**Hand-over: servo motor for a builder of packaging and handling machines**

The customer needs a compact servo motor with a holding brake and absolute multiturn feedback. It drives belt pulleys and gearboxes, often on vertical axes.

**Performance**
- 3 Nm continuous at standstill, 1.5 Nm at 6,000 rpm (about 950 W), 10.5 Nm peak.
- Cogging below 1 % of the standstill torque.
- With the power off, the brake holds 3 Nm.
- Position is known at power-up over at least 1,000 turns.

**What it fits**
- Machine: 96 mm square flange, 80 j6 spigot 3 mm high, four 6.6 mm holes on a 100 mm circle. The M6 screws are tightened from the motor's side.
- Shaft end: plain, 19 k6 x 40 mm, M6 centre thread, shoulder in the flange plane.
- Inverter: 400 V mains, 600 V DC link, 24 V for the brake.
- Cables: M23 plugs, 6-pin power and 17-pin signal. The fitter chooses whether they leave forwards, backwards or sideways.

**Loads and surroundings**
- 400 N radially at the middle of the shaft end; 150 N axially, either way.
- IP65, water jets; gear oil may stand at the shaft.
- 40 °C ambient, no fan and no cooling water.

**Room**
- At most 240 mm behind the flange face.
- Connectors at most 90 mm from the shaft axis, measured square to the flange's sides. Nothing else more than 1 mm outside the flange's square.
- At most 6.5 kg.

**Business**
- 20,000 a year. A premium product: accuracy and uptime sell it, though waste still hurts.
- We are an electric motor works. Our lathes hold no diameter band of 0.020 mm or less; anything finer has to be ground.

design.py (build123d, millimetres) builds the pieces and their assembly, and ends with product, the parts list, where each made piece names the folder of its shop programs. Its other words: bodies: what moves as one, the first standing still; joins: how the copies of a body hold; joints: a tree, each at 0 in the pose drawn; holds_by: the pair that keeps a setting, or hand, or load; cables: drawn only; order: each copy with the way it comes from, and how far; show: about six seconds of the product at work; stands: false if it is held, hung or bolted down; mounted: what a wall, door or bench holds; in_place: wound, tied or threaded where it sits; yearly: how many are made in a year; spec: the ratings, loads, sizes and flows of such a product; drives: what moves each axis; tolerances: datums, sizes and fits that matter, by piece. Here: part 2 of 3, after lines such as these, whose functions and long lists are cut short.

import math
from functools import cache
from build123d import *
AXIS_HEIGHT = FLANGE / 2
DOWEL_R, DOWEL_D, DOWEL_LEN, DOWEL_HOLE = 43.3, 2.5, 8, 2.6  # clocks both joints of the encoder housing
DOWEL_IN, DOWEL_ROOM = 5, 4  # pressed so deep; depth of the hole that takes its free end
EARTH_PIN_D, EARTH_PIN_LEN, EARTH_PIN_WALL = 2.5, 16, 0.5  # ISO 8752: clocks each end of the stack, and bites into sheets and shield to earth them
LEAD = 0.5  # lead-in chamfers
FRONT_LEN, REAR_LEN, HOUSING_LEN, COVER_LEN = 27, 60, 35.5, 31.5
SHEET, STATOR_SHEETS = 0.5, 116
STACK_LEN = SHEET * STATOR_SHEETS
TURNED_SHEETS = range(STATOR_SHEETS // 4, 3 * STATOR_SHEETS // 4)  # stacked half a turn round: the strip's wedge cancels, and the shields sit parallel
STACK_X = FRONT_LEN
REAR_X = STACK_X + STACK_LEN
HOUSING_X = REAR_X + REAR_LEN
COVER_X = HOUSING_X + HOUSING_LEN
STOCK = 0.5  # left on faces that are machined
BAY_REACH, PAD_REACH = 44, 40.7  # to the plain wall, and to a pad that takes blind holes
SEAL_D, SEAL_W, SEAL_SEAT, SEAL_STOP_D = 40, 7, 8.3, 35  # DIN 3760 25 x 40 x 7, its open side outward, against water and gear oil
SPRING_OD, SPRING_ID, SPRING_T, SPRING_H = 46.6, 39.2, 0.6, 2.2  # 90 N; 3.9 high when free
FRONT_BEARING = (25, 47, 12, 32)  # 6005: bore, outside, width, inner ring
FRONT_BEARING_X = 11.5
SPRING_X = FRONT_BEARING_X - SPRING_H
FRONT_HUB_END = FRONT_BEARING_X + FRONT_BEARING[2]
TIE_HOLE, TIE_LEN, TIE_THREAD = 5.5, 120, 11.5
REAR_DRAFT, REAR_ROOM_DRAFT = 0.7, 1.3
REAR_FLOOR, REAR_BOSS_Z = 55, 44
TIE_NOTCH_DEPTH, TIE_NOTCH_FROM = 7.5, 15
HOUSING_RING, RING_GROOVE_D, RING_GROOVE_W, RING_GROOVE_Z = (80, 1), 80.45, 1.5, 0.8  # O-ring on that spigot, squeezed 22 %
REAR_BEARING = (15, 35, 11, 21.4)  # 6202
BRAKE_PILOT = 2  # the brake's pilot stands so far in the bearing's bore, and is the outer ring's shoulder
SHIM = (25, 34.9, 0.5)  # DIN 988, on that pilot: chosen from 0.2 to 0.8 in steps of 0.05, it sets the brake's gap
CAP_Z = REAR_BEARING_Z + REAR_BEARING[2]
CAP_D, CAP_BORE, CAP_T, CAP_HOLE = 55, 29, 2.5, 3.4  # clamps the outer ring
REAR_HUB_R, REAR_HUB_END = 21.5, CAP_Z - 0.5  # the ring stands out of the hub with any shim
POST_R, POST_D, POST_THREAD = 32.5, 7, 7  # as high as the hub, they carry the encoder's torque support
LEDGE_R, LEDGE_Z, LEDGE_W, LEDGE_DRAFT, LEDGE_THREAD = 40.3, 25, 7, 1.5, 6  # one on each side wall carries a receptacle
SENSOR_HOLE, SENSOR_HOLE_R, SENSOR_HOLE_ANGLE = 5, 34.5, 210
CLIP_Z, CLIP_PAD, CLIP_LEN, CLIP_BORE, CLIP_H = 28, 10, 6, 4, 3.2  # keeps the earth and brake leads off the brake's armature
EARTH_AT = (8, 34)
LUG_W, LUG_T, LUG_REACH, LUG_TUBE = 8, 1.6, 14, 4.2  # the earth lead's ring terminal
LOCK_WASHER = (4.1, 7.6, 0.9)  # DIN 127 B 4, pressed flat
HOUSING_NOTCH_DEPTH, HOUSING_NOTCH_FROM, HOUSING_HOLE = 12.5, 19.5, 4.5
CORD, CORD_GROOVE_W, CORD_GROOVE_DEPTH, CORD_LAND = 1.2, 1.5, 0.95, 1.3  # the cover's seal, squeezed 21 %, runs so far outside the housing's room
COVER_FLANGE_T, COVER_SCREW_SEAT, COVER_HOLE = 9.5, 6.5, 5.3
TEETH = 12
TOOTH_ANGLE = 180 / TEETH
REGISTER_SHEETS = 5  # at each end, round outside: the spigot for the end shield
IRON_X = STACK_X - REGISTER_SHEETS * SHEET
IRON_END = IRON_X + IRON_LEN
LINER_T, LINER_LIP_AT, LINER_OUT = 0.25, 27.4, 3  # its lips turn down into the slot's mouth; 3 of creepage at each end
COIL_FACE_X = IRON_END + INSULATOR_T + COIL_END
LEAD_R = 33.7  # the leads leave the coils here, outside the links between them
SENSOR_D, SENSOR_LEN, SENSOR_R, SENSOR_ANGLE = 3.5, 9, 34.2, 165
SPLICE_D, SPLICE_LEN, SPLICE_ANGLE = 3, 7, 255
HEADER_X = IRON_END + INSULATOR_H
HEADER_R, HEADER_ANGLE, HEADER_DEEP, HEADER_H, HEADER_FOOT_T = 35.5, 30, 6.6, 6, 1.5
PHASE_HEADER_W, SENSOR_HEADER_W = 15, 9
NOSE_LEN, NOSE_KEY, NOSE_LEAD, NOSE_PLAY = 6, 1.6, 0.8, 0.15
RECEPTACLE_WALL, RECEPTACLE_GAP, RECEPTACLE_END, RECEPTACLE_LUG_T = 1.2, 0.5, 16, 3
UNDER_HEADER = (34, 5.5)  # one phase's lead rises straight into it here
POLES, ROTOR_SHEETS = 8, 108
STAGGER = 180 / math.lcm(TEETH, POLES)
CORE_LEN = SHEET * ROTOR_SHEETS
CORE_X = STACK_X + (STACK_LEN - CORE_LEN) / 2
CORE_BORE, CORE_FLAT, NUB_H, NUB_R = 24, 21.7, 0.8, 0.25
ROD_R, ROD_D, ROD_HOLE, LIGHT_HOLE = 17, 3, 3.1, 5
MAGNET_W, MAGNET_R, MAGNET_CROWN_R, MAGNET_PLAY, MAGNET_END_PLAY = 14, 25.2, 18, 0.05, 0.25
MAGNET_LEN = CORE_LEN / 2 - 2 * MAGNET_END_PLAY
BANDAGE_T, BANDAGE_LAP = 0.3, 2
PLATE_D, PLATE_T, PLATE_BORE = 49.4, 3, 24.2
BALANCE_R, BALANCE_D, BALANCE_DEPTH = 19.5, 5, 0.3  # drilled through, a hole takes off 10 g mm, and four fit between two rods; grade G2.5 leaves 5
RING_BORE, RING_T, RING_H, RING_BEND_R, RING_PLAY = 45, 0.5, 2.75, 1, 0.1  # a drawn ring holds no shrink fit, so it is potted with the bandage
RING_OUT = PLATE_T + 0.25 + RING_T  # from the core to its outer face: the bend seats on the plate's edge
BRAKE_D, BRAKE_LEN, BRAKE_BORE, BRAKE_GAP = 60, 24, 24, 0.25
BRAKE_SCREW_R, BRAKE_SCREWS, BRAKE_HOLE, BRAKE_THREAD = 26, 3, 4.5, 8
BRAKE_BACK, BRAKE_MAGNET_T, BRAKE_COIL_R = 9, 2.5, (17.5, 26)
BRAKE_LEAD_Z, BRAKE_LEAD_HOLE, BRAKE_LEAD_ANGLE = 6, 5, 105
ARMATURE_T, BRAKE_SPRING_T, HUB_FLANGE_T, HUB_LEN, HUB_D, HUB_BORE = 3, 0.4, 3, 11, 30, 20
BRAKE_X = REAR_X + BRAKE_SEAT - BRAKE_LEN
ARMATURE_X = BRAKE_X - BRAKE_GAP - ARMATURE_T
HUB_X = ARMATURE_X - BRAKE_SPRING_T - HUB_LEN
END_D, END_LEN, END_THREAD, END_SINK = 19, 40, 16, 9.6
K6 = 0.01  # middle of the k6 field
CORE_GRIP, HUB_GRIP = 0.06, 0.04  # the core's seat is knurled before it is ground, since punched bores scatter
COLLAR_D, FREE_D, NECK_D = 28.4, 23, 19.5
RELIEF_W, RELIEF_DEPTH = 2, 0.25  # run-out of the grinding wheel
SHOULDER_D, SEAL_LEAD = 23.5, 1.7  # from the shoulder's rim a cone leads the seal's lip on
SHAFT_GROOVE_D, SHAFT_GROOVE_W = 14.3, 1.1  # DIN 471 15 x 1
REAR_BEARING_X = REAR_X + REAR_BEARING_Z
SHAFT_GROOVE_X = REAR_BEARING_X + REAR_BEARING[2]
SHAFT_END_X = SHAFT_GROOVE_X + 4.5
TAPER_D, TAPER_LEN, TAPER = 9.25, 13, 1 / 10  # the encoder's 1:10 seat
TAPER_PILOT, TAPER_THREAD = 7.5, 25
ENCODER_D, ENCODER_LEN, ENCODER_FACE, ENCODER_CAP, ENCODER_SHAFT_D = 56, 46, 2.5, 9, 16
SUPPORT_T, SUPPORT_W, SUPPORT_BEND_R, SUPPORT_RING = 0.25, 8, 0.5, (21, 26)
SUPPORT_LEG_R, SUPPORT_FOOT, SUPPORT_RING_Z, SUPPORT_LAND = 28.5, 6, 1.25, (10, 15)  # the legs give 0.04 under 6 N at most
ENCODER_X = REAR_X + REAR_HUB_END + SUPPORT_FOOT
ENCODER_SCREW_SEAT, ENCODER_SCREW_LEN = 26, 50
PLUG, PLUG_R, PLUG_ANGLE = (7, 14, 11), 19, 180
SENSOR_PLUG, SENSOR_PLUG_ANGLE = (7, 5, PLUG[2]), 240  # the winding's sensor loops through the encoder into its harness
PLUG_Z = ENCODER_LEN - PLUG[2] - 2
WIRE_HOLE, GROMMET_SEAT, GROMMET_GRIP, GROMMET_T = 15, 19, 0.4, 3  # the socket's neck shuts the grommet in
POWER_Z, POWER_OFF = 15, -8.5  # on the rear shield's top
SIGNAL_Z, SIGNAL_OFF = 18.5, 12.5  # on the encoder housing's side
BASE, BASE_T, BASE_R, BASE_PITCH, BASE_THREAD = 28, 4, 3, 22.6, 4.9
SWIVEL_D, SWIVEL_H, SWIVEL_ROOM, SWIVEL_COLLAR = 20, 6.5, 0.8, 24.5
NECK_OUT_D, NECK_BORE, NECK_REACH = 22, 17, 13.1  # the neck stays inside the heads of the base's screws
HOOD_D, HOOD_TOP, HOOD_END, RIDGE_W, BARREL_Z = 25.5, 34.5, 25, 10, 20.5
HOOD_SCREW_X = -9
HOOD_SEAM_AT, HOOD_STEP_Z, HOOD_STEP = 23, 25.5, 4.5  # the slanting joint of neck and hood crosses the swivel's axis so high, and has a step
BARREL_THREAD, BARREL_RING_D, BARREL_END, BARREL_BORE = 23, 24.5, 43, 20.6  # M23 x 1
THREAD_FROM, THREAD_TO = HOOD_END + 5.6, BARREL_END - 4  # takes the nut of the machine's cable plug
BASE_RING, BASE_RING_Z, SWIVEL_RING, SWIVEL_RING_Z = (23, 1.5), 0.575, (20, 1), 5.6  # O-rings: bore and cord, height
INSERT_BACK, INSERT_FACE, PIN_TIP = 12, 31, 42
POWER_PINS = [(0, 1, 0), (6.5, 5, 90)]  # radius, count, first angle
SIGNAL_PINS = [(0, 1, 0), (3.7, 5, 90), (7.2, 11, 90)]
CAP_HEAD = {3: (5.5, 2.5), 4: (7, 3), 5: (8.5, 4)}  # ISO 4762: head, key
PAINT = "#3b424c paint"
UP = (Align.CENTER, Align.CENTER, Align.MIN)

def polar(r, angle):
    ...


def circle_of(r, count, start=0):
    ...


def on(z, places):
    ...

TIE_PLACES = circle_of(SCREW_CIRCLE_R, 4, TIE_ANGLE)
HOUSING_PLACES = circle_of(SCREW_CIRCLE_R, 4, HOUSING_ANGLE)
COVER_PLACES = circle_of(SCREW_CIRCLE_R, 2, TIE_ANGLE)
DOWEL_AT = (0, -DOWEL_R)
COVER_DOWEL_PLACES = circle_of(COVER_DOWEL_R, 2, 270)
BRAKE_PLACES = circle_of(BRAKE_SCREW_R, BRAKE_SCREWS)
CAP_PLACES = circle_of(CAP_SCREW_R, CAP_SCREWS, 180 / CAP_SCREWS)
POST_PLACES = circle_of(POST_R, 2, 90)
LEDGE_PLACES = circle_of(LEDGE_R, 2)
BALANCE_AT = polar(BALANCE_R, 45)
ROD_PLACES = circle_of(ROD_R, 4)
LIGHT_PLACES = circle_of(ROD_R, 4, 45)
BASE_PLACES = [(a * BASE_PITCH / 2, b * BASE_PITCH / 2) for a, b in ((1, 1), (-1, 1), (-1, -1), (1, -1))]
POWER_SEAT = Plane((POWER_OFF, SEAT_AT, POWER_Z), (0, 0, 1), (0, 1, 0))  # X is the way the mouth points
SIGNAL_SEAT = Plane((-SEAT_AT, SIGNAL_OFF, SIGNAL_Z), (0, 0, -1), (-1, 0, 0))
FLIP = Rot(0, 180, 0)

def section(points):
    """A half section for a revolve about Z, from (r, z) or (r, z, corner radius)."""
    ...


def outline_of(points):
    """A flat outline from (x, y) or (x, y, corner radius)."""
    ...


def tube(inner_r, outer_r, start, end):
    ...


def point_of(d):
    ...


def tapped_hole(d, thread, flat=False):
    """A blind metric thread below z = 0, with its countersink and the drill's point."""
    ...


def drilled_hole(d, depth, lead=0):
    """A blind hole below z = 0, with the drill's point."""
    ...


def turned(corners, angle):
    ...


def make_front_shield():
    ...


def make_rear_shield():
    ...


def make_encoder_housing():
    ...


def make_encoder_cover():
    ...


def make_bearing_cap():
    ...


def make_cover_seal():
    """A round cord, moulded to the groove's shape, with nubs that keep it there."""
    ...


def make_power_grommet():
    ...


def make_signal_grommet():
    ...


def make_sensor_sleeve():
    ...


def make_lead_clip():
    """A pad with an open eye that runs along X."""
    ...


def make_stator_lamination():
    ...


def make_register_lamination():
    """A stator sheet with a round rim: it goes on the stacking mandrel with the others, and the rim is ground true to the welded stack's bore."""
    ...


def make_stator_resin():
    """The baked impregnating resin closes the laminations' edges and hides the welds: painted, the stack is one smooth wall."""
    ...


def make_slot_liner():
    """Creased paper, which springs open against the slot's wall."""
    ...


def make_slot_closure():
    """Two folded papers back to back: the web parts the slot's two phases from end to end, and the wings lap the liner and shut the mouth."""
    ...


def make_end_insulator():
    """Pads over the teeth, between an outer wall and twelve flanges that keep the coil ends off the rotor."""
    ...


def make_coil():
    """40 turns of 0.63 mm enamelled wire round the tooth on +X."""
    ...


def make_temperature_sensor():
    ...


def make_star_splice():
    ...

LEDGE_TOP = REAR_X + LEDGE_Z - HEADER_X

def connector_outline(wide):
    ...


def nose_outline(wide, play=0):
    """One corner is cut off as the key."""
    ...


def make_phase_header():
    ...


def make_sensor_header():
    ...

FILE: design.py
def receptacle(wide):
    """Its lug is screwed on the ledge, and two cheeks astride the ledge keep it from turning."""
    mouth, lug_z, cheek = HEADER_H + RECEPTACLE_GAP, LEDGE_TOP - RECEPTACLE_LUG_T, 1.5
    u, v = polar(LEDGE_R, -HEADER_ANGLE)
    with BuildPart() as body:
        extrude(Pos(0, 0, mouth) * connector_outline(wide), RECEPTACLE_END - mouth, dir=(0, 0, 1))
        with Locations((u, v / 2, lug_z)):
            Box(HEADER_DEEP - 1.2, -v, RECEPTACLE_LUG_T, align=UP)
        with Locations(Rot(0, 0, -HEADER_ANGLE) * Pos(LEDGE_R, 0, lug_z)):
            with Locations((-0.5, 0)):
                Box(LEDGE_W - 0.5, LEDGE_W + 2 * (NOSE_PLAY + cheek), RECEPTACLE_LUG_T + 2.5, align=UP)
            with Locations((0, 0, RECEPTACLE_LUG_T)):
                Box(2 * LEDGE_W, LEDGE_W + 2 * NOSE_PLAY, RECEPTACLE_LUG_T, align=UP, mode=Mode.SUBTRACT)
            Cylinder(1.6, RECEPTACLE_LUG_T, align=UP, mode=Mode.SUBTRACT)
        extrude(Pos(0, 0, mouth) * nose_outline(wide, NOSE_PLAY), NOSE_LEN, dir=(0, 0, 1), mode=Mode.SUBTRACT)
        chamfer(body.faces().sort_by(Axis.Z)[0].inner_wires()[0].edges(), LEAD)
    return body.part


def make_phase_receptacle():
    return receptacle(PHASE_HEADER_W)


def make_sensor_receptacle():
    return receptacle(SENSOR_HEADER_W)


# ---------------------------------------------------------------- rotor
FRONT_SEAT_D, REAR_SEAT_D = FRONT_BEARING[0] + K6, REAR_BEARING[0] + K6
CORE_SEAT_X, CORE_SEAT_END = CORE_X - PLATE_T, CORE_X + CORE_LEN + PLATE_T + 2
HUB_SEAT_END = HUB_X + HUB_LEN + 1
# (diameter, from, to) of the seats that are ground
GROUND_SEATS = [(END_D + K6, -END_LEN, 0), (FRONT_SEAT_D, 0, FRONT_HUB_END), (CORE_BORE + CORE_GRIP, CORE_SEAT_X, CORE_SEAT_END), (HUB_BORE + HUB_GRIP, HUB_X, HUB_SEAT_END),
                (REAR_SEAT_D, REAR_BEARING_X, SHAFT_END_X)]
# (seat's diameter, where it starts) of each relief groove
RELIEFS = [(END_D, -RELIEF_W), (FRONT_BEARING[0], FRONT_HUB_END - RELIEF_W), (CORE_BORE, CORE_SEAT_X), (HUB_BORE, HUB_X), (REAR_BEARING[0], REAR_BEARING_X)]


def shaft_outline(stock=0):
    """(r, z) from the drive end to the encoder end, with stock on the ground seats."""
    end, front, core, hub, rear = (d / 2 + stock for d, _, _ in GROUND_SEATS)
    drive = [(end - 1 - stock, -END_LEN), (end, 1 + stock - END_LEN), (end, 0), (SHOULDER_D / 2 + stock, 0), (front, SEAL_LEAD), (front, FRONT_HUB_END),
             (COLLAR_D / 2, FRONT_HUB_END)]
    encoder = [(COLLAR_D / 2, CORE_SEAT_X), (core, CORE_SEAT_X), (core, CORE_SEAT_END - 4 * stock), (FREE_D / 2, CORE_SEAT_END + 2), (FREE_D / 2, HUB_X), (hub, HUB_X),
               (hub, HUB_SEAT_END - 4 * stock), (NECK_D / 2, HUB_SEAT_END + 1), (NECK_D / 2, REAR_BEARING_X), (rear, REAR_BEARING_X), (rear, SHAFT_END_X - 0.4 - stock), (rear - 0.4 - stock, SHAFT_END_X)]
    return drive, encoder


def make_shaft():
    drive, encoder = shaft_outline()
    taper_end, sink = SHAFT_END_X - TAPER_LEN, (END_SINK - 6) / 2 / math.tan(math.radians(30))
    with BuildPart() as shaft:
        revolve(section([(0, -END_LEN), *drive, *encoder, (0, SHAFT_END_X)]), Axis.Z)
        for d, z, width in [*((d - 2 * RELIEF_DEPTH, z, RELIEF_W) for d, z in RELIEFS), (SHAFT_GROOVE_D, SHAFT_GROOVE_X, SHAFT_GROOVE_W)]:
            revolve(section([(d / 2, z), (COLLAR_D, z), (COLLAR_D, z + width), (d / 2, z + width)]), Axis.Z, mode=Mode.SUBTRACT)
        with Locations(Pos(0, 0, -END_LEN) * FLIP):  # centre hole DIN 332 M6
            add(tapped_hole(6, END_THREAD), mode=Mode.SUBTRACT)
            Cone(3, END_SINK / 2, sink, align=(Align.CENTER, Align.CENTER, Align.MAX), mode=Mode.SUBTRACT)
        revolve(section([(0, SHAFT_END_X), (TAPER_D / 2, SHAFT_END_X), ((TAPER_D - TAPER * TAPER_LEN) / 2, taper_end), (TAPER_PILOT / 2, taper_end),
                         (0, taper_end - point_of(TAPER_PILOT))]), Axis.Z, mode=Mode.SUBTRACT)
        with Locations((0, 0, SHAFT_END_X)):
            add(tapped_hole(5, TAPER_THREAD), mode=Mode.SUBTRACT)
    return shaft.part


def rotor_corners():
    """An octagon, with a nub on each corner that places the magnets. It stands half the stagger off the rods' holes, so the sheets of the second row are the same, turned over."""
    half = MAGNET_W / 2 + MAGNET_PLAY
    seat = [(CORE_FLAT + NUB_H, -half, NUB_R), (CORE_FLAT, -half, NUB_R), (CORE_FLAT, half, NUB_R), (CORE_FLAT + NUB_H, half, NUB_R)]
    return [p for k in range(POLES) for p in turned(seat, k * 360 / POLES + STAGGER / 2)]


def make_rotor_lamination():
    with BuildPart() as lamination:
        with BuildSketch():
            add(outline_of(rotor_corners()))
            Circle(CORE_BORE / 2, mode=Mode.SUBTRACT)
            for places, d in ((ROD_PLACES, ROD_HOLE), (LIGHT_PLACES, LIGHT_HOLE)):
                with Locations(*places):
                    Circle(d / 2, mode=Mode.SUBTRACT)
        extrude(amount=SHEET)
    return lamination.part


def make_magnet():
    """A loaf: flat on the core, and crowned so that the gap widens toward its edges."""
    with BuildPart() as magnet:
        with BuildSketch() as loaf:
            with Locations((MAGNET_R - MAGNET_CROWN_R, 0)):
                Circle(MAGNET_CROWN_R)
            with Locations((CORE_FLAT, 0)):
                Rectangle(MAGNET_R, MAGNET_W, align=(Align.MIN, Align.CENTER), mode=Mode.INTERSECT)
            chamfer(loaf.vertices().group_by(Axis.X)[0], 0.3)
        extrude(amount=MAGNET_LEN)
    return magnet.part


def make_rotor_end_plate():
    """Its rim carries the bandage's edge."""
    with BuildPart() as plate:
        with BuildSketch():
            Circle(PLATE_D / 2)
            Circle(PLATE_BORE / 2, mode=Mode.SUBTRACT)
            with Locations(*ROD_PLACES):
                Circle(ROD_HOLE / 2, mode=Mode.SUBTRACT)
        extrude(amount=PLATE_T)
        with Locations(*on(PLATE_T, [BALANCE_AT])):
            add(drilled_hole(BALANCE_D, BALANCE_DEPTH), mode=Mode.SUBTRACT)
    return plate.part


def make_bandage():
    half = [(PLATE_D / 2, CORE_LEN / 2 + BANDAGE_LAP), (PLATE_D / 2, CORE_LEN / 2 + 1), (MAGNET_R, CORE_LEN / 2)]
    inner = half + [(r, -z) for r, z in half[::-1]]
    with BuildPart() as bandage:
        revolve(section(inner + [(r + BANDAGE_T, z) for r, z in inner[::-1]]), Axis.Z)
    return bandage.part


RING_SKIRT_R = (PLATE_D + RING_PLAY) / 2 + BANDAGE_T


def make_bandage_ring():
    """A drawn ring that traps the bandage's edge; its flange lies on z = 0."""
    with BuildPart() as ring:
        revolve(section([(RING_BORE / 2, 0), (RING_SKIRT_R + RING_T, 0, RING_BEND_R + RING_T), (RING_SKIRT_R + RING_T, RING_H), (RING_SKIRT_R, RING_H),
                         (RING_SKIRT_R, RING_T, RING_BEND_R), (RING_BORE / 2, RING_T)]), Axis.Z)
    return ring.part


def make_tie_rod():
    grip = CORE_LEN + 2 * PLATE_T
    with BuildPart() as rod:
        revolve(section([(0, 1.8), (2.6, 1.8, 1.7), (2.6, 0), (ROD_D / 2, 0), (ROD_D / 2, -grip), (2.6, -grip), (2.6, -grip - 1.8, 1.7), (0, -grip - 1.8)]), Axis.Z)
    return rod.part


# ---------------------------------------------------------------- holding brake: z = 0 is the pole face
BRAKE_MAGNET_Z = BRAKE_LEN - BRAKE_BACK - BRAKE_MAGNET_T


def make_brake_inner_pole():
    back = BRAKE_LEN - BRAKE_BACK
    with BuildPart() as pole:
        revolve(section([(BRAKE_BORE / 2, 0), (BRAKE_COIL_R[0], 0), (BRAKE_COIL_R[0], back), (BRAKE_D / 2, back), (BRAKE_D / 2, BRAKE_LEN - LEAD), (BRAKE_D / 2 - LEAD, BRAKE_LEN),
                         (BRAKE_BORE / 2, BRAKE_LEN)]), Axis.Z)
        revolve(section([(BRAKE_BORE / 2 + 2, BRAKE_LEN), (REAR_BEARING[1] / 2 - 0.03, BRAKE_LEN), (REAR_BEARING[1] / 2 - 0.03, BRAKE_LEN + BRAKE_PILOT),
                         (BRAKE_BORE / 2 + 2, BRAKE_LEN + BRAKE_PILOT)]), Axis.Z)  # pilot in the bearing's bore
        with Locations(*on(BRAKE_LEN - BRAKE_THREAD, BRAKE_PLACES)):
            Cylinder(2, BRAKE_THREAD, align=UP, mode=Mode.SUBTRACT)
    return pole.part


def make_brake_outer_pole():
    with BuildPart() as pole:
        revolve(section([(BRAKE_COIL_R[1], 0), (BRAKE_D / 2, 0), (BRAKE_D / 2, BRAKE_MAGNET_Z), (BRAKE_COIL_R[0] + 1.5, BRAKE_MAGNET_Z), (BRAKE_COIL_R[0] + 1.5, BRAKE_MAGNET_Z - 2.5),
                         (BRAKE_COIL_R[1], BRAKE_MAGNET_Z - 2.5)]), Axis.Z)
        with Locations(Rot(0, 0, BRAKE_LEAD_ANGLE) * Pos(BRAKE_D / 2, 0, BRAKE_LEAD_Z)):  # the leads' way out
            Cylinder(BRAKE_LEAD_HOLE / 2, 10, rotation=(0, 90, 0), mode=Mode.SUBTRACT)
    return pole.part


def make_brake_magnet():
    return tube(BRAKE_COIL_R[0] + 1.5, BRAKE_D / 2 - 0.5, BRAKE_MAGNET_Z, BRAKE_MAGNET_Z + BRAKE_MAGNET_T)


def make_brake_coil():
    return tube(*BRAKE_COIL_R, 0.5, BRAKE_MAGNET_Z - 2.5)


def make_brake_hub():
    with BuildPart() as hub:
        revolve(section([(HUB_BORE / 2 + LEAD, 0), (HUB_D / 2, 0), (HUB_D / 2, HUB_LEN - HUB_FLANGE_T, 1.5), (BRAKE_D / 2 - 3, HUB_LEN - HUB_FLANGE_T), (BRAKE_D / 2 - 3, HUB_LEN),
                         (HUB_BORE / 2, HUB_LEN), (HUB_BORE / 2, LEAD)]), Axis.Z)
    return hub.part


def make_brake_spring():
    return tube(HUB_D / 2 + 2, BRAKE_D / 2 - 4, 0, BRAKE_SPRING_T)


def make_brake_armature():
    return tube(BRAKE_BORE / 2 + 1, BRAKE_D / 2 - 0.5, 0, ARMATURE_T)


# ---------------------------------------------------------------- encoder: z = 0 is the face of its shaft's collar
ENCODER_SHAFT_END = ENCODER_SCREW_SEAT + 7


def make_encoder_support():
    """A spring-steel ring with two legs down to the posts and two, a quarter turn on, up to the body. Each pair gives across its thickness and the ring gives axially,
    so the encoder follows the shaft and cannot turn."""
    t, bend, leg, root = SUPPORT_T, SUPPORT_BEND_R, SUPPORT_LEG_R, sum(SUPPORT_RING) / 2
    low, high, foot, toe = SUPPORT_RING_Z, SUPPORT_RING_Z + SUPPORT_T, -SUPPORT_FOOT, POST_R + POST_D / 2
    to_post = [(root, low), (leg, low, bend), (leg, foot, bend + t), (toe, foot), (toe, foot + t), (leg + t, foot + t, bend), (leg + t, high, bend + t), (root, high)]
    to_body = [(root, low), (leg + t, low, bend + t), (leg + t, SUPPORT_LAND[1]), (leg, SUPPORT_LAND[1]), (leg, high, bend), (root, high)]
    with BuildPart() as support:
        add(tube(*SUPPORT_RING, low, high))
        for profile, turn in ((to_body, 0), (to_post, 90), (to_body, 180), (to_post, 270)):
            extrude(Rot(0, 0, turn) * section(profile), SUPPORT_W / 2, both=True)
        with Locations(*on(foot, POST_PLACES)):
            Cylinder(1.6, t, align=UP, mode=Mode.SUBTRACT)
    return support.part


def make_encoder_body():
    r, cap, bore = ENCODER_D / 2, ENCODER_LEN - ENCODER_CAP, ENCODER_SHAFT_D / 2 + 0.03
    with BuildPart() as body:
        revolve(section([(bore, 0.5), (bore + 6, 0.5), (bore + 6, ENCODER_FACE), (r, ENCODER_FACE, 1), (r, cap), (r - 1, cap), (r - 1, ENCODER_LEN, 2), (5, ENCODER_LEN),
                         (5, ENCODER_SHAFT_END + 0.1), (bore, ENCODER_SHAFT_END + 0.1)]), Axis.Z)
        with Locations((0, 0, SUPPORT_LAND[0])), PolarLocations(SUPPORT_LEG_R - 1, 2):  # lands to which the support's legs are riveted
            Box(2, SUPPORT_W, SUPPORT_LAND[1] - SUPPORT_LAND[0], align=UP)
        for (deep, wide, _), angle in ((PLUG, PLUG_ANGLE), (SENSOR_PLUG, SENSOR_PLUG_ANGLE)):  # two keyed sockets, and the wires' way out of each
            with Locations(Rot(0, 0, angle) * Pos(PLUG_R, 0, PLUG_Z)):
                Box(deep, wide, ENCODER_LEN, align=UP, mode=Mode.SUBTRACT)
                with Locations((-deep / 2, 0, 0)):
                    Box(2, 3, ENCODER_LEN, align=UP, mode=Mode.SUBTRACT)
                with Locations((deep, 0, cap + 1 - PLUG_Z)):
                    Box(2 * deep, wide + 4, ENCODER_CAP, align=UP, mode=Mode.SUBTRACT)
    return body.part


def make_encoder_shaft():
    gauge, cone = SHAFT_END_X - ENCODER_X, TAPER_LEN - 1
    with BuildPart() as shaft:
        revolve(section([(2.7, gauge - cone), ((TAPER_D - TAPER * cone) / 2, gauge - cone), (TAPER_D / 2, gauge), (TAPER_D / 2, 0), (ENCODER_SHAFT_D / 2, 0),
                         (ENCODER_SHAFT_D / 2, ENCODER_SHAFT_END), (4.5, ENCODER_SHAFT_END), (4.5, ENCODER_SCREW_SEAT), (2.7, ENCODER_SCREW_SEAT)]), Axis.Z)
    return shaft.part


def keyed_plug(size):
    with BuildPart() as plug:
        Box(*size, align=UP)
        with Locations((-size[0] / 2, 0, 0)):
            Box(1.8, 2.8, size[2], align=UP)
    return plug.part


def make_encoder_plug():
    return keyed_plug(PLUG)


def make_sensor_plug():
    return keyed_plug(SENSOR_PLUG)


# ---------------------------------------------------------------- angled M23 sockets: z = 0 is the seat, the mouth points along +X
MOUTH = Plane.YZ.shift_origin((0, 0, BARREL_Z))  # its Z runs along the barrel


def make_socket_base():
    bore = SWIVEL_D / 2 + 0.04
    with BuildPart() as base:
        with BuildSketch():
            RectangleRounded(BASE, BASE, BASE_R)
            with Locations(*BASE_PLACES):
                Circle(1.6, mode=Mode.SUBTRACT)
        extrude(amount=BASE_T)
        fillet(base.faces().sort_by(Axis.Z)[-1].outer_wire().edges(), 0.5)
        revolve(section([(0, BASE_T), (SWIVEL_COLLAR / 2, BASE_T), (SWIVEL_COLLAR / 2 - 0.3, SWIVEL_H, 0.8), (0, SWIVEL_H)]), Axis.Z)
        revolve(section([(0, 0), (bore + 0.8, 0), (bore + 0.8, 1.2), (bore, 1.2), (bore, 2.2), (SWIVEL_D / 2 + SWIVEL_ROOM, 2.2), (SWIVEL_D / 2 + SWIVEL_ROOM, SWIVEL_H), (0, SWIVEL_H)]),
                Axis.Z, mode=Mode.SUBTRACT)
        add(tube(BASE_RING[0] / 2 - 0.25, BASE_RING[0] / 2 + 1.75, 0, 2 * BASE_RING_Z), mode=Mode.SUBTRACT)
    return base.part


@cache
def elbow_shell():
    r, back = HOOD_D / 2, HOOD_D / 2 + 0.3
    with BuildPart() as hood_end:  # rounds the back off about the swivel's axis
        revolve(section([(0, 0), (SWIVEL_D / 2, 0), (SWIVEL_D / 2, SWIVEL_H + 4), (back, BARREL_Z), (back, HOOD_TOP + 0.2, 2), (0, HOOD_TOP + 0.2)]), Axis.Z)
        Box(HOOD_END, 2 * back, HOOD_TOP + 0.2, align=(Align.MIN, Align.CENTER, Align.MIN))
    with BuildPart() as shell:
        with BuildSketch(MOUTH.offset(-r - 1)) as across:
            Circle(r)
            Polygon((-0.7 * r, 0.7 * r), (0.7 * r, 0.7 * r), (RIDGE_W / 2, HOOD_TOP - BARREL_Z), (-RIDGE_W / 2, HOOD_TOP - BARREL_Z), align=None)
            fillet(across.vertices().group_by(Axis.Y)[-1], 1.5)
        extrude(amount=r + 1 + HOOD_END)
        fillet(shell.faces().sort_by(Axis.X)[-1].edges(), 0.6)
        add(hood_end.part, mode=Mode.INTERSECT)
        # the neck, with the rim that is rolled out under the base
        revolve(section([(0, 0.3), (SWIVEL_D / 2 + 0.6, 0.3), (SWIVEL_D / 2 + 0.6, 1.15), (SWIVEL_D / 2, 1.15), (SWIVEL_D / 2, SWIVEL_H + 0.05), (NECK_OUT_D / 2 + 0.5, SWIVEL_H + 0.05),
                         (NECK_OUT_D / 2 + 0.5, SWIVEL_H + 4), (r - 0.2, SWIVEL_H + 9), (r - 0.2, BARREL_Z), (0, BARREL_Z)]), Axis.Z)
        Cylinder(NECK_BORE / 2, BARREL_Z + 3, align=UP, mode=Mode.SUBTRACT)
        with Locations(MOUTH.offset(-6.5)):
            Cylinder(BARREL_BORE / 2, BARREL_END, align=UP, mode=Mode.SUBTRACT)
        with Locations(MOUTH.offset(HOOD_END - 5)):
            Cylinder(BARREL_THREAD / 2 - 0.3, 5, align=UP, mode=Mode.SUBTRACT)
        with Locations((HOOD_SCREW_X, 0, HOOD_TOP)):
            add(hood_screw_body(0.2), mode=Mode.SUBTRACT)
    return shell.part


def hood_screw_body(play=0):
    with BuildPart() as screw:
        revolve(section([(0, play * 5 - 0.3), (2.35 + play, play * 5 - 0.3), (2.35 + play, -1), (1.25, -2.1), (1.25, -10), (0, -10)]), Axis.Z)
    return screw.part


def above_seam():
    """All that lies on the hood's side of the stepped joint."""
    step, back = HOOD_SEAM_AT - HOOD_STEP_Z, HOOD_D
    with BuildPart() as side:
        extrude(section([(HOOD_SEAM_AT, 0), (step, HOOD_STEP_Z), (step - HOOD_STEP, HOOD_STEP_Z), (-back, HOOD_SEAM_AT - HOOD_STEP + back), (BARREL_END, HOOD_TOP + back),
                         (BARREL_END, 0)]), HOOD_D, both=True)
        add(tube(NECK_REACH, BARREL_END, 0, HOOD_TOP))
    return side.part


def make_socket_neck():
    with BuildPart() as neck:
        add(elbow_shell())
        add(above_seam(), mode=Mode.SUBTRACT)
    return neck.part


def make_socket_hood():
    with BuildPart() as hood:
        add(elbow_shell())
        add(above_seam(), mode=Mode.INTERSECT)
    return hood.part


def make_hood_screw():
    with BuildPart() as screw:
        add(hood_screw_body())
        with BuildSketch():
            RegularPolygon(1.1, 6)
        extrude(amount=-1.6, mode=Mode.SUBTRACT)
    return screw.part


def make_socket_barrel():
    """Along its own Z: M23 x 1, broken by three flats for a quick-locking plug."""
    r, ring, bore = BARREL_THREAD / 2, BARREL_RING_D / 2, BARREL_BORE / 2
    with BuildPart() as barrel:
        revolve(section([(bore, HOOD_END - 5), (r - 0.3, HOOD_END - 5), (r - 0.3, HOOD_END), (ring, HOOD_END), (ring, HOOD_END + 4, 0.6), (r - 0.6, HOOD_END + 4), (r - 0.6, HOOD_END + 5),
                         (r, THREAD_FROM), (r, THREAD_TO), (r - 0.5, THREAD_TO + 0.5), (r - 0.5, BARREL_END, 0.4), (bore, BARREL_END)]), Axis.Z)
        for k in range(int(THREAD_TO - THREAD_FROM)):  # the thread's grooves, as rings
            z = THREAD_FROM + k + 0.6
            revolve(section([(r, z - 0.35), (r, z + 0.35), (r - 0.5, z + 0.06), (r - 0.5, z - 0.06)]), Axis.Z, mode=Mode.SUBTRACT)
        with Locations((0, 0, HOOD_END + 5)), PolarLocations(r + 0.6, 3, 30):
            Box(2, 8, BARREL_END - HOOD_END, align=UP, mode=Mode.SUBTRACT)
    return barrel.part


def pin_places(rings):
    return [p for r, count, start in rings for p in circle_of(r, count, start)]


def socket_insert(rings, pin_d):
    r = BARREL_BORE / 2
    with BuildPart() as insert:
        revolve(section([(0, INSERT_BACK), (r, INSERT_BACK), (r, BARREL_END - 0.3), (r - 0.9, BARREL_END - 0.3), (r - 0.9, INSERT_FACE), (0, INSERT_FACE)]), Axis.Z)
        with Locations((0, r - 1, INSERT_FACE)):
            Box(2, 1.4, BARREL_END - INSERT_FACE - 1, align=UP)  # the key for the plug
        with Locations(*pin_places(rings)):
            Cylinder(pin_d / 2 + 0.4, INSERT_FACE, align=UP, mode=Mode.SUBTRACT)
    return insert.part


def make_power_insert():
    return socket_insert(POWER_PINS, 2)


def make_signal_insert():
    return socket_insert(SIGNAL_PINS, 1)


def contact_pin(d):
    with BuildPart() as pin:
        revolve(section([(0, INSERT_BACK), (d / 2 + 0.4, INSERT_BACK), (d / 2 + 0.4, INSERT_FACE), (d / 2, INSERT_FACE), (d / 2, PIN_TIP, 0.45 * d), (0, PIN_TIP)]), Axis.Z)
    return pin.part


def make_power_pin():
    return contact_pin(2)


def make_signal_pin():
    return contact_pin(1)


def make_friction_sleeve():
    """Squeezed between neck and base, it keeps the elbow where it was turned."""
    return tube(SWIVEL_D / 2 - 0.04, SWIVEL_D / 2 + SWIVEL_ROOM, 2.2, 4.8)


# ---------------------------------------------------------------- standard parts
def make_o_ring(bore, cord):
    with BuildPart() as ring:
        Torus((bore + cord) / 2, cord / 2)
    return ring.part


def make_cap_screw(d, length):
    head, key = CAP_HEAD[d]
    with BuildPart() as screw:
        revolve(section([(0, d), (head / 2, d, d / 8), (head / 2, 0), (d / 2, 0), (d / 2, 0.12 * d - length), (0.38 * d, -length), (0, -length)]), Axis.Z)
        with BuildSketch(Plane.XY.offset(d)):
            RegularPolygon(key / 2, 6, major_radius=False)
        extrude(amount=-0.55 * d, mode=Mode.SUBTRACT)
    return screw.part


def make_dowel():
    with BuildPart() as pin:
        Cylinder(DOWEL_D / 2, DOWEL_LEN, align=UP)
        chamfer(pin.edges().filter_by(GeomType.CIRCLE), 0.3)
    return pin.part


def ball_row(bore, outside, width, play=0):
    with BuildPart() as row:
        with Locations((0, 0, width / 2)):
            Torus((bore + outside) / 4, 0.15 * (outside - bore) + play)
    return row.part


def make_inner_ring(bore, outside, width, land):
    with BuildPart() as ring:
        add(tube(bore / 2, land / 2, 0, width))
        chamfer(ring.edges().filter_by(GeomType.CIRCLE).group_by(SortBy.RADIUS)[0], 0.6)
        add(ball_row(bore, outside, width, 0.03), mode=Mode.SUBTRACT)
    return ring.part

def make_outer_ring(bore, outside, width, land):
    """With the balls and their seals."""
    shoulder = (outside - (land - bore)) / 2
    with BuildPart() as ring:
        revolve(section([(land / 2 + 0.03, 0.3), (shoulder, 0.3), (shoulder, 0), (outside / 2, 0, 0.6), (outside / 2, width, 0.6), (shoulder, width), (shoulder, width - 0.3),
                         (land / 2 + 0.03, width - 0.3)]), Axis.Z)
        add(ball_row(bore, outside, width))
    return ring.part


def make_wave_spring():
    wave = (SPRING_H - SPRING_T) / 2
    rims = [Edge.make_spline([(*polar(d / 2, a), wave + wave * math.cos(math.radians(3 * a))) for a in range(0, 360, 10)], periodic=True) for d in (SPRING_ID, SPRING_OD)]
    with BuildPart() as washer:
        extrude(Face.make_surface_from_curves(*rims), amount=SPRING_T, dir=(0, 0, 1))
    return washer.part


def make_shaft_seal():
    r, w = FRONT_BEARING[0] / 2, SEAL_W
    room = SEAL_D / 2 - r
    case = [(0.93, 0), (1, 0.1), (1, 0.9), (0.93, 1), (0.76, 1), (0.72, 0.95), (0.72, 0.28)]
    lip = [(0.3, 0.28), (0.25, 0.42), (0.3, 0.56), (0.42, 0.66), (0.36, 0.88), (0.3, 0.95), (0.23, 0.95), (0, 0.72), (0.205, 0.28), (0.22, 0)]
    with BuildPart() as seal:
        revolve(section([(r + a * room, b * w) for a, b in case] + [(r + a * w, b * w) for a, b in lip]), Axis.Z)
    return seal.part


def make_shaft_circlip():
    inner, back, lug, wide, gap, hole = SHAFT_GROOVE_D / 2, 2.2, 3.6, 3.4, 3.3, 1.7
    across = (gap + wide) / 2
    with BuildPart() as ring:
        with BuildSketch():
            with Locations((0, 0.2 * back)):
                Circle(inner + 0.8 * back)
            with Locations((-across, -0.6 * inner), (across, -0.6 * inner)):
                Rectangle(wide, inner + lug, align=(Align.CENTER, Align.MAX))
            Circle(inner + lug, mode=Mode.INTERSECT)
            Circle(inner, mode=Mode.SUBTRACT)
            Rectangle(gap, inner + 2 * lug, align=(Align.CENTER, Align.MAX), mode=Mode.SUBTRACT)
            down = math.sqrt((inner + lug - hole) ** 2 - across**2)
            with Locations((-across, -down), (across, -down)):
                Circle(hole / 2, mode=Mode.SUBTRACT)  # for the pliers
        extrude(amount=SHAFT_GROOVE_W - 0.1)
    return ring.part


def make_brake_shim():
    bore, outside, thick = SHIM
    return tube(bore / 2, outside / 2, 0, thick)


def make_earth_pin():
    with BuildPart() as pin:
        Cylinder(EARTH_PIN_D / 2, EARTH_PIN_LEN)
        chamfer(pin.edges().filter_by(GeomType.CIRCLE), EARTH_PIN_WALL / 2)
        Cylinder(EARTH_PIN_D / 2 - EARTH_PIN_WALL, EARTH_PIN_LEN, mode=Mode.SUBTRACT)
        with Locations((EARTH_PIN_D / 2, 0)):  # its slot
            Box(EARTH_PIN_D, 0.3, EARTH_PIN_LEN, mode=Mode.SUBTRACT)
    return pin.part


def make_lock_washer():
    bore, outside, thick = LOCK_WASHER
    with BuildPart() as washer:
        add(tube(bore / 2, outside / 2, 0, thick))
        with Locations(Location((outside / 2, 0, thick / 2), (30, 0, 0))):  # its slanting split
            Box(outside / 2, 0.3, 4 * thick, mode=Mode.SUBTRACT)
    return washer.part


def make_earth_lug():
    with BuildPart() as lug:
        with BuildSketch():
            Circle(LUG_W / 2)
            Rectangle(LUG_W, LUG_TUBE - 0.4, align=(Align.MIN, Align.CENTER))
            Circle(4.3 / 2, mode=Mode.SUBTRACT)
        extrude(amount=LUG_T)
        with BuildSketch(Plane.YZ.offset(LUG_REACH)):
            with Locations((0, LUG_TUBE / 2 + 0.05)):
                Circle(LUG_TUBE / 2)
        extrude(amount=-LUG_REACH / 2)
        with BuildSketch(Plane.YZ.offset(LUG_REACH)):
            with Locations((0, LUG_TUBE / 2 + 0.05)):
                Circle(1.3)
        extrude(amount=-5, mode=Mode.SUBTRACT)
    return lug.part


# ---------------------------------------------------------------- assembly
MOTOR = Location(Plane((0, 0, AXIS_HEIGHT), (0, 1, 0), (1, 0, 0)))  # the shaft lies along x, the flange face at x = 0


def at(x, place=(0, 0), turn=0):
    return MOTOR * Pos(*place, x) * Rot(0, 0, turn)


POWER, SIGNAL = at(REAR_X) * Location(POWER_SEAT), at(HOUSING_X) * Location(SIGNAL_SEAT)
BARREL = Location(MOUTH)
STACK_END, CORE_END = STACK_X + STACK_LEN, CORE_X + CORE_LEN
REAR_WALL_X = REAR_X + REAR_LEN + STOCK
LUG = at(REAR_X + REAR_FLOOR, EARTH_AT) * FLIP
CLIP_WALL = PAD_REACH - (CLIP_Z + STOCK) * math.tan(math.radians(REAR_ROOM_DRAFT))
CLIP = at(REAR_X + CLIP_Z, (POWER_OFF, CLIP_WALL), 90) * Rot(0, -90 - REAR_ROOM_DRAFT, 0)
PHASE_HEADER, SENSOR_HEADER = (at(HEADER_X, turn=HEADER_ANGLE + side) for side in (0, 180))
SENSOR = at(COIL_FACE_X + SENSOR_D / 2, polar(SENSOR_R, SENSOR_ANGLE), SENSOR_ANGLE)
MAGNET_ROWS = [(CORE_X + MAGNET_END_PLAY, STAGGER / 2), (CORE_END - MAGNET_END_PLAY - MAGNET_LEN, -STAGGER / 2)]

if __name__ == "__main__":
    stator_lamination, register_lamination, rotor_lamination = make_stator_lamination(), make_register_lamination(), make_rotor_lamination()
    dowel, earth_pin = make_dowel(), make_earth_pin()
    liner, closure, insulator, coil = make_slot_liner(), make_slot_closure(), make_end_insulator(), make_coil()
    magnet, end_plate, bandage_ring, tie_rod = make_magnet(), make_rotor_end_plate(), make_bandage_ring(), make_tie_rod()
    base, neck, hood, hood_screw, barrel = make_socket_base(), make_socket_neck(), make_socket_hood(), make_hood_screw(), make_socket_barrel()
    friction_sleeve, base_ring, swivel_ring = make_friction_sleeve(), make_o_ring(*BASE_RING), make_o_ring(*SWIVEL_RING)
    power_pin, signal_pin = make_power_pin(), make_signal_pin()
    tie_screw, housing_screw, cover_screw = make_cap_screw(5, TIE_LEN), make_cap_screw(4, 30), make_cap_screw(5, 16)
    brake_screw, cap_screw, socket_screw, support_screw = make_cap_screw(4, 12), make_cap_screw(3, 10), make_cap_screw(3, 8), make_cap_screw(3, 6)
    assembly = Compound(children=[
        at(0) * make_front_shield(),  # Front shield-1
        at(REAR_X) * make_rear_shield(),  # Rear shield-1
        at(HOUSING_X) * make_encoder_housing(),  # Encoder housing-1
        at(COVER_X) * make_encoder_cover(),  # Encoder cover-1
        at(HOUSING_X + RING_GROOVE_Z + RING_GROOVE_W / 2) * make_o_ring(*HOUSING_RING),  # Housing seal-1
        at(COVER_X + CORD_GROOVE_DEPTH / 2) * make_cover_seal(),  # Cover seal-1
        *[at(x, DOWEL_AT) * earth_pin for x in (STACK_X, STACK_END)],  # Earth pin
        at(HOUSING_X - DOWEL_IN, DOWEL_AT) * dowel,  # Dowel-1
        *[at(HOUSING_X + HOUSING_LEN - DOWEL_IN, p) * dowel for p in COVER_DOWEL_PLACES],  # Dowel
        *[at(STACK_X + k * SHEET, turn=180 if k in TURNED_SHEETS else 0) * stator_lamination for k in range(STATOR_SHEETS)],  # Stator lamination
        *[at(x) * register_lamination for k in range(REGISTER_SHEETS) for x in (STACK_X - (k + 1) * SHEET, STACK_END + k * SHEET)],  # Register lamination
        at(STACK_X) * make_stator_resin(),  # Stator resin-1
        *[at(IRON_X - LINER_OUT, turn=2 * TOOTH_ANGLE * k) * liner for k in range(TEETH)],  # Slot liner
        *[at(STACK_X + STACK_LEN / 2, turn=2 * TOOTH_ANGLE * k) * closure for k in range(TEETH)],  # Slot closure
        *[place * insulator for place in (at(IRON_X) * FLIP, at(IRON_END))],  # End insulator
        *[at(STACK_X + STACK_LEN / 2, turn=TOOTH_ANGLE * (2 * k + 1)) * coil for k in range(TEETH)],  # Coil
        SENSOR * make_temperature_sensor(),  # Temperature sensor-1
        at(COIL_FACE_X + SPLICE_D / 2, polar(LEAD_R, SPLICE_ANGLE), SPLICE_ANGLE) * make_star_splice(),  # Star splice-1
        PHASE_HEADER * make_phase_header(),  # Phase header-1
        PHASE_HEADER * make_phase_receptacle(),  # Phase receptacle-1
        SENSOR_HEADER * make_sensor_header(),  # Sensor header-1
        SENSOR_HEADER * make_sensor_receptacle(),  # Sensor receptacle-1
        at(0) * make_shaft(),  # Shaft-1
        *[at(CORE_X + k * SHEET) * rotor_lamination for k in range(ROTOR_SHEETS // 2)],  # Rotor lamination
        *[at(CORE_X + (k + 1) * SHEET) * FLIP * rotor_lamination for k in range(ROTOR_SHEETS // 2, ROTOR_SHEETS)],  # Rotor lamination
        *[at(x, turn=k * 360 / POLES + lead) * magnet for x, lead in MAGNET_ROWS for k in range(POLES)],  # Magnet
        *[place * end_plate for place in (at(CORE_X) * FLIP, at(CORE_END))],  # Rotor end plate
        *[at(CORE_END + PLATE_T, p) * tie_rod for p in ROD_PLACES],  # Tie rod
        at(CORE_X + CORE_LEN / 2) * make_bandage(),  # Bandage-1
        *[place * bandage_ring for place in (at(CORE_X - RING_OUT), at(CORE_END + RING_OUT) * FLIP)],  # Bandage ring
        at(FRONT_BEARING_X) * make_inner_ring(*FRONT_BEARING),  # Front bearing inner ring-1
        at(FRONT_BEARING_X) * make_outer_ring(*FRONT_BEARING),  # Front bearing outer ring-1
        at(REAR_BEARING_X) * make_inner_ring(*REAR_BEARING),  # Rear bearing inner ring-1
        at(REAR_BEARING_X) * make_outer_ring(*REAR_BEARING),  # Rear bearing outer ring-1
        at(SPRING_X) * make_wave_spring(),  # Wave spring-1
        at(SEAL_SEAT) * FLIP * make_shaft_seal(),  # Shaft seal-1
        at(SHAFT_GROOVE_X) * make_shaft_circlip(),  # Shaft circlip-1
        at(REAR_BEARING_X) * FLIP * make_brake_shim(),  # Brake shim-1
        at(REAR_X + CAP_Z) * make_bearing_cap(),  # Bearing cap-1
        at(BRAKE_X) * make_brake_inner_pole(),  # Brake inner pole-1
        at(BRAKE_X) * make_brake_outer_pole(),  # Brake outer pole-1
        at(BRAKE_X) * make_brake_magnet(),  # Brake magnet-1
        at(BRAKE_X) * make_brake_coil(),  # Brake coil-1
        at(HUB_X) * make_brake_hub(),  # Brake hub-1
        at(HUB_X + HUB_LEN) * make_brake_spring(),  # Brake spring-1
        at(ARMATURE_X) * make_brake_armature(),  # Brake armature-1
        at(ENCODER_X) * make_encoder_support(),  # Encoder support-1
        at(ENCODER_X) * make_encoder_body(),  # Encoder body-1
        at(ENCODER_X) * make_encoder_shaft(),  # Encoder shaft-1
        at(ENCODER_X + PLUG_Z, polar(PLUG_R, PLUG_ANGLE), PLUG_ANGLE) * make_encoder_plug(),  # Encoder plug-1
        at(ENCODER_X + PLUG_Z, polar(PLUG_R, SENSOR_PLUG_ANGLE), SENSOR_PLUG_ANGLE) * make_sensor_plug(),  # Sensor plug-1
        at((REAR_X + REAR_FLOOR + REAR_WALL_X) / 2, polar(SENSOR_HOLE_R, SENSOR_HOLE_ANGLE)) * make_sensor_sleeve(),  # Sensor sleeve-1
        CLIP * make_lead_clip(),  # Lead clip-1
        LUG * make_earth_lug(),  # Earth lug-1
        LUG * Pos(0, 0, LUG_T) * make_lock_washer(),  # Earth lock washer-1
        POWER * Pos(0, 0, -GROMMET_T) * make_power_grommet(),  # Power grommet-1
        SIGNAL * Pos(0, 0, -GROMMET_T) * make_signal_grommet(),  # Signal grommet-1
        POWER * base,  # Power socket base-1
        POWER * Pos(0, 0, BASE_RING_Z) * base_ring,  # Power base seal-1
        POWER * Pos(0, 0, SWIVEL_RING_Z) * swivel_ring,  # Power swivel seal-1
        POWER * friction_sleeve,  # Power friction sleeve-1
        POWER * neck,  # Power socket neck-1
        POWER * hood,  # Power socket hood-1
        POWER * Pos(HOOD_SCREW_X, 0, HOOD_TOP) * hood_screw,  # Power hood screw-1
        POWER * BARREL * barrel,  # Power socket barrel-1
        POWER * BARREL * make_power_insert(),  # Power insert-1
        *[POWER * BARREL * Pos(*p) * power_pin for p in pin_places(POWER_PINS)],  # Power pin
        SIGNAL * base,  # Signal socket base-1
        SIGNAL * Pos(0, 0, BASE_RING_Z) * base_ring,  # Signal base seal-1
        SIGNAL * Pos(0, 0, SWIVEL_RING_Z) * swivel_ring,  # Signal swivel seal-1
        SIGNAL * friction_sleeve,  # Signal friction sleeve-1
        SIGNAL * neck,  # Signal socket neck-1
        SIGNAL * hood,  # Signal socket hood-1
        SIGNAL * Pos(HOOD_SCREW_X, 0, HOOD_TOP) * hood_screw,  # Signal hood screw-1
        SIGNAL * BARREL * barrel,  # Signal socket barrel-1
        SIGNAL * BARREL * make_signal_insert(),  # Signal insert-1
        *[SIGNAL * BARREL * Pos(*p) * signal_pin for p in pin_places(SIGNAL_PINS)],  # Signal pin
        *[at(REAR_X + REAR_LEN - TIE_NOTCH_DEPTH, p) * tie_screw for p in TIE_PLACES],  # Tie screw
        *[at(HOUSING_X + HOUSING_LEN - HOUSING_NOTCH_DEPTH, p) * housing_screw for p in HOUSING_PLACES],  # Housing screw
        *[at(COVER_X + COVER_SCREW_SEAT, p) * cover_screw for p in COVER_PLACES],  # Cover screw
        *[at(REAR_WALL_X, p) * brake_screw for p in BRAKE_PLACES],  # Brake screw
        *[seat * Pos(x, y, BASE_T) * socket_screw for seat in (POWER, SIGNAL) for x, y in BASE_PLACES],  # Socket screw
        *[at(REAR_X + CAP_Z + CAP_T, p) * cap_screw for p in CAP_PLACES],  # Cap screw
        *[at(REAR_X + LEDGE_Z - RECEPTACLE_LUG_T, p) * FLIP * socket_screw for p in LEDGE_PLACES],  # Receptacle screw
        *[at(REAR_X + REAR_HUB_END + SUPPORT_T, p) * support_screw for p in POST_PLACES],  # Support screw
        at(ENCODER_X + ENCODER_SCREW_SEAT) * make_cap_screw(5, ENCODER_SCREW_LEN),  # Encoder screw-1
        LUG * Pos(0, 0, LUG_T + LOCK_WASHER[2]) * make_cap_screw(4, 8),  # Earth screw-1
    ])


# ---------------------------------------------------------------- wiring
FRONT, REAR, TOP, SIDE = [-1, 0, 0], [1, 0, 0], [0, 0, 1], [0, -1, 0]


def spot(x, r, angle):
    y, z = polar(r, angle)
    return [x, y, z + AXIS_HEIGHT]


def around(angle, way=1):
    y, z = polar(way, angle + 90)
    return [0, y, z]


def outward(angle):
    return [0, *polar(1, angle)]


def placed(frame, *point):
    return list((frame * Pos(*point)).position)


def up_to_pin(name, pin, bend):
    """Gathered through the grommet, so that the swivel twists them little; then up the neck, and round the elbow into the contact."""
    socket, rise, mouth, gather = (POWER, TOP, REAR, 0.32) if name == "power" else (SIGNAL, SIDE, FRONT, 0.22)
    across, high = pin
    x = -0.7 * high
    return [*[["frame", placed(socket, -gather * high, gather * across, z), rise] for z in (-GROMMET_T, 0)],
            [f"{name} elbow", placed(socket, x, across, BARREL_Z + high - bend), rise],
            [f"{name} elbow", placed(socket, x + bend, across, BARREL_Z + high), mouth], [f"{name} elbow", placed(socket, INSERT_BACK, across, BARREL_Z + high), mouth]]


def wire(d, colour, through):
    return {"d": d, "finish": f"{colour} plastic", "through": through}


def coil_link(r, start, end):
    """A sleeved wire from one coil's end over its neighbours to another."""
    rise = 5
    turn = math.degrees(rise / r)
    over = [start + turn + (end - start - 2 * turn) * k / 3 for k in range(4)]
    return [["frame", spot(COIL_FACE_X, r, start), REAR], *[["frame", spot(COIL_FACE_X + rise, r, a), around(a)] for a in over], ["frame", spot(COIL_FACE_X, r, end), FRONT]]


def star_lead(start, rise):
    """From the last coil of a phase back over the coil ends, and down into the splice."""
    mouth = SPLICE_ANGLE + math.degrees(SPLICE_LEN / 2 / LEAD_R)
    over = range(round(start - math.degrees(rise / LEAD_R)), round(mouth) + 18, -20)
    return [["frame", spot(COIL_FACE_X, LEAD_R, start), REAR], *[["frame", spot(COIL_FACE_X + rise, LEAD_R, a), around(a, -1)] for a in over],
            ["frame", placed(at(COIL_FACE_X + SPLICE_D / 2, polar(LEAD_R, SPLICE_ANGLE), SPLICE_ANGLE), 0, SPLICE_LEN / 2, 0), around(SPLICE_ANGLE, -1)]]


def phase_start(phase, start):
    """From a phase's first coil into the header: through its lower side, its floor or its upper side."""
    side, height = phase - 1, HEADER_H - 2
    if not side:
        return [["frame", placed(PHASE_HEADER, *UNDER_HEADER, z), REAR] for z in (COIL_FACE_X - HEADER_X, height)]
    over = [["frame", spot(HEADER_X + height, LEAD_R, a), around(a, -1)] for a in range(start - 8, HEADER_ANGLE + 20, -10)]
    return [["frame", spot(COIL_FACE_X, LEAD_R, start), REAR], *over, ["frame", placed(PHASE_HEADER, LEAD_R, side * PHASE_HEADER_W / 2, height), around(HEADER_ANGLE, -side)]]


def phase_lead(phase, pin):
    """From the receptacle's side round to the wire hole, ahead of the brake."""
    out = 1.7 * (1 - phase)
    return [["frame", placed(PHASE_HEADER, HEADER_R + out, PHASE_HEADER_W / 2, LEDGE_TOP - 4), around(HEADER_ANGLE)],
            ["frame", spot(REAR_X + LEDGE_Z - 4.5, HEADER_R + out, 60), around(60)], ["frame", spot(REAR_X + POWER_Z + 3 + out, HEADER_R - 1, 84), around(84)],
            *up_to_pin("power", pin, 7)]


def through_clip(across, high):
    return [["frame", placed(CLIP, along, across, CLIP_H + high), FRONT] for along in (CLIP_LEN / 2, -CLIP_LEN / 2)]


def brake_lead(side, pin):
    way_out, out = at(BRAKE_X + BRAKE_LEAD_Z, turn=BRAKE_LEAD_ANGLE), outward(BRAKE_LEAD_ANGLE)
    return [["frame", placed(way_out, BRAKE_COIL_R[1], side, 0), out], ["frame", placed(way_out, BRAKE_D / 2, side, 0), out], *through_clip(0.7 * side, 0.9),
            *up_to_pin("power", pin, 6)]


def sensor_start(side):
    """The sensor's own sleeved leads, along the coil ends into their header."""
    return [["frame", placed(SENSOR, 1.4 * side, SENSOR_LEN / 2, 0), around(SENSOR_ANGLE)],
            ["frame", placed(SENSOR_HEADER, SENSOR_R + 0.3 + 1.4 * side, -SENSOR_HEADER_W / 2, HEADER_H / 2), around(HEADER_ANGLE + 180)]]


def sensor_lead(side):
    """From the receptacle straight back through the rear shield's floor, and round the encoder to its second socket."""
    plug, r = at(ENCODER_X + PLUG_Z + PLUG[2] - 2, turn=SENSOR_PLUG_ANGLE), ENCODER_D / 2 + 3.5
    inward, halfway = outward(SENSOR_PLUG_ANGLE + 180), (SENSOR_HOLE_ANGLE + SENSOR_PLUG_ANGLE) / 2
    return [["frame", placed(SENSOR_HEADER, HEADER_R + side, 0, RECEPTACLE_END), REAR],
            *[["frame", spot(x, SENSOR_HOLE_R + side, SENSOR_HOLE_ANGLE), REAR] for x in (REAR_X + REAR_FLOOR - 2, REAR_WALL_X + 2)],
            ["frame", spot(ENCODER_X + 12, r + 2 + side, halfway), [1.5, *around(halfway)[1:]]], ["frame", placed(plug, r, 2 * side, -6), REAR],
            ["frame", placed(plug, r - 6, 2 * side, 0), inward], ["frame", placed(plug, PLUG_R + SENSOR_PLUG[0] / 2, 2 * side, 0), inward]]


def earth_lead(pin):
    return [*[["frame", placed(LUG, along, 0, LUG_TUBE / 2), SIDE] for along in (LUG_REACH - 5, LUG_REACH)],
            ["frame", placed(LUG, LUG_REACH + 6, 1, LUG_TUBE / 2 + 6), FRONT], *through_clip(0, -0.85), *up_to_pin("power", pin, 8)]


def encoder_core(row, column, pin):
    """From the plug forward between encoder and wall."""
    plug, across = at(ENCODER_X + PLUG_Z + PLUG[2] - 1.5 - 2 * row, turn=PLUG_ANGLE), 2 * column - 6
    return [["frame", placed(plug, PLUG_R + PLUG[0] / 2, across, 0), SIDE], ["frame", placed(plug, ENCODER_D / 2 - 1, across, 0), SIDE],
            ["frame", placed(plug, ENCODER_D / 2 + 7 - 2 * row, across, 2 * row - 8), FRONT],
            ["frame", placed(plug, ENCODER_D / 2 + 5 - 2 * row, across / 2 - SIGNAL_OFF, 2 * row - 25), FRONT], *up_to_pin("signal", pin, 4)]


EARTH_PIN, U_PIN, V_PIN, W_PIN, BRAKE_PINS = 0, 5, 1, 2, (4, 3)
PHASES = [("black", 29.1, 15, U_PIN), ("grey", 30.3, 45, V_PIN), ("brown", 31.5, 75, W_PIN)]  # colour, radius of its links, first coil, contact
LEAD_OFF = 4  # a coil's two ends leave this many degrees off its middle
CORE_COLOURS = ["white", "brown", "green", "yellow", "grey", "blue", "red"]
power_pins, signal_pins = pin_places(POWER_PINS), pin_places(SIGNAL_PINS)
encoder_pins = sorted(signal_pins[1:2] + signal_pins[3:5] + signal_pins[6:])
cables = []
for phase, (colour, r, first, pin) in enumerate(PHASES):
    cables += [wire(1.6, colour, phase_lead(phase, power_pins[pin])), wire(1.2, colour, phase_start(phase, first - LEAD_OFF))]
    cables += [wire(1.2, colour, coil_link(r, first + 90 * k + LEAD_OFF, first + 90 * (k + 1) - LEAD_OFF)) for k in range(3)]
    cables.append(wire(1.2, colour, star_lead(first + 270 + LEAD_OFF, 4.5 + 1.3 * phase)))
cables.append(wire(2, "#7fb22a", earth_lead(power_pins[EARTH_PIN])))
cables += [wire(1.3, colour, brake_lead(side, power_pins[pin])) for colour, side, pin in zip(("red", "blue"), (-1, 1), BRAKE_PINS)]
for colour, side in (("white", -0.5), ("brown", 0.5)):
    cables += [wire(1.3, colour, sensor_start(side)), wire(0.8, colour, sensor_lead(side))]
cables += [wire(0.8, CORE_COLOURS[k // 2], encoder_core(k % 2, k // 2, pin)) for k, pin in enumerate(encoder_pins)]

# ---------------------------------------------------------------- product
def copies(name, count, first=1):
    return [f"{name}-{k}" for k in range(first, first + count)]


def made(name, material, finish, **more):
    return {name: {"folder": name.lower().replace(" ", "_"), "material": material, "finish": finish, **more}}


def unit(bought, parts):
    return {name: {"bought": bought, "material": material, "finish": finish, "grams": grams} for name, (material, finish, grams) in parts.items()}


def socket_pieces(name, bought, insert, pin_grams):
    pieces = unit(bought, {
        f"{name} socket base": ("zinc", PAINT, 11), f"{name} socket neck": ("zinc", PAINT, 24), f"{name} socket hood": ("zinc", PAINT, 38),
        f"{name} hood screw": ("steel", PAINT, 0.5), f"{name} socket barrel": ("brass, nickel-plated", "nickel", 14), f"{name} insert": ("PBT-GF30 V0", insert, 8),
        f"{name} pin": ("brass, gold-plated", "gold", pin_grams), f"{name} friction sleeve": ("TPU", "black plastic", 0.2),
        f"{name} base seal": ("rubber FKM", "black rubber", 0.25), f"{name} swivel seal": ("rubber FKM", "black rubber", 0.1)})
    return pieces


def socket_parts(name, pins):
    """The copies of a socket: those that stay on the motor, and those that swivel."""
    fixed = [f"{name} {part}-1" for part in ("socket base", "base seal", "swivel seal", "friction sleeve")]
    return fixed, [f"{name} {part}-1" for part in ("socket neck", "socket hood", "hood screw", "socket barrel", "insert")] + copies(f"{name} pin", len(pins))


def mount_socket(parts, way, first_screw):
    """Base and neck are screwed on first; the hood, with the contacts in it, then closes the elbow."""
    fixed, (neck, hood, screw, *contacts) = parts
    return [put([*fixed, neck], way, 20), put(copies("Socket screw", 4, first_screw), way, 15), put([hood, *contacts], way, 30), put(screw, way, 15)]
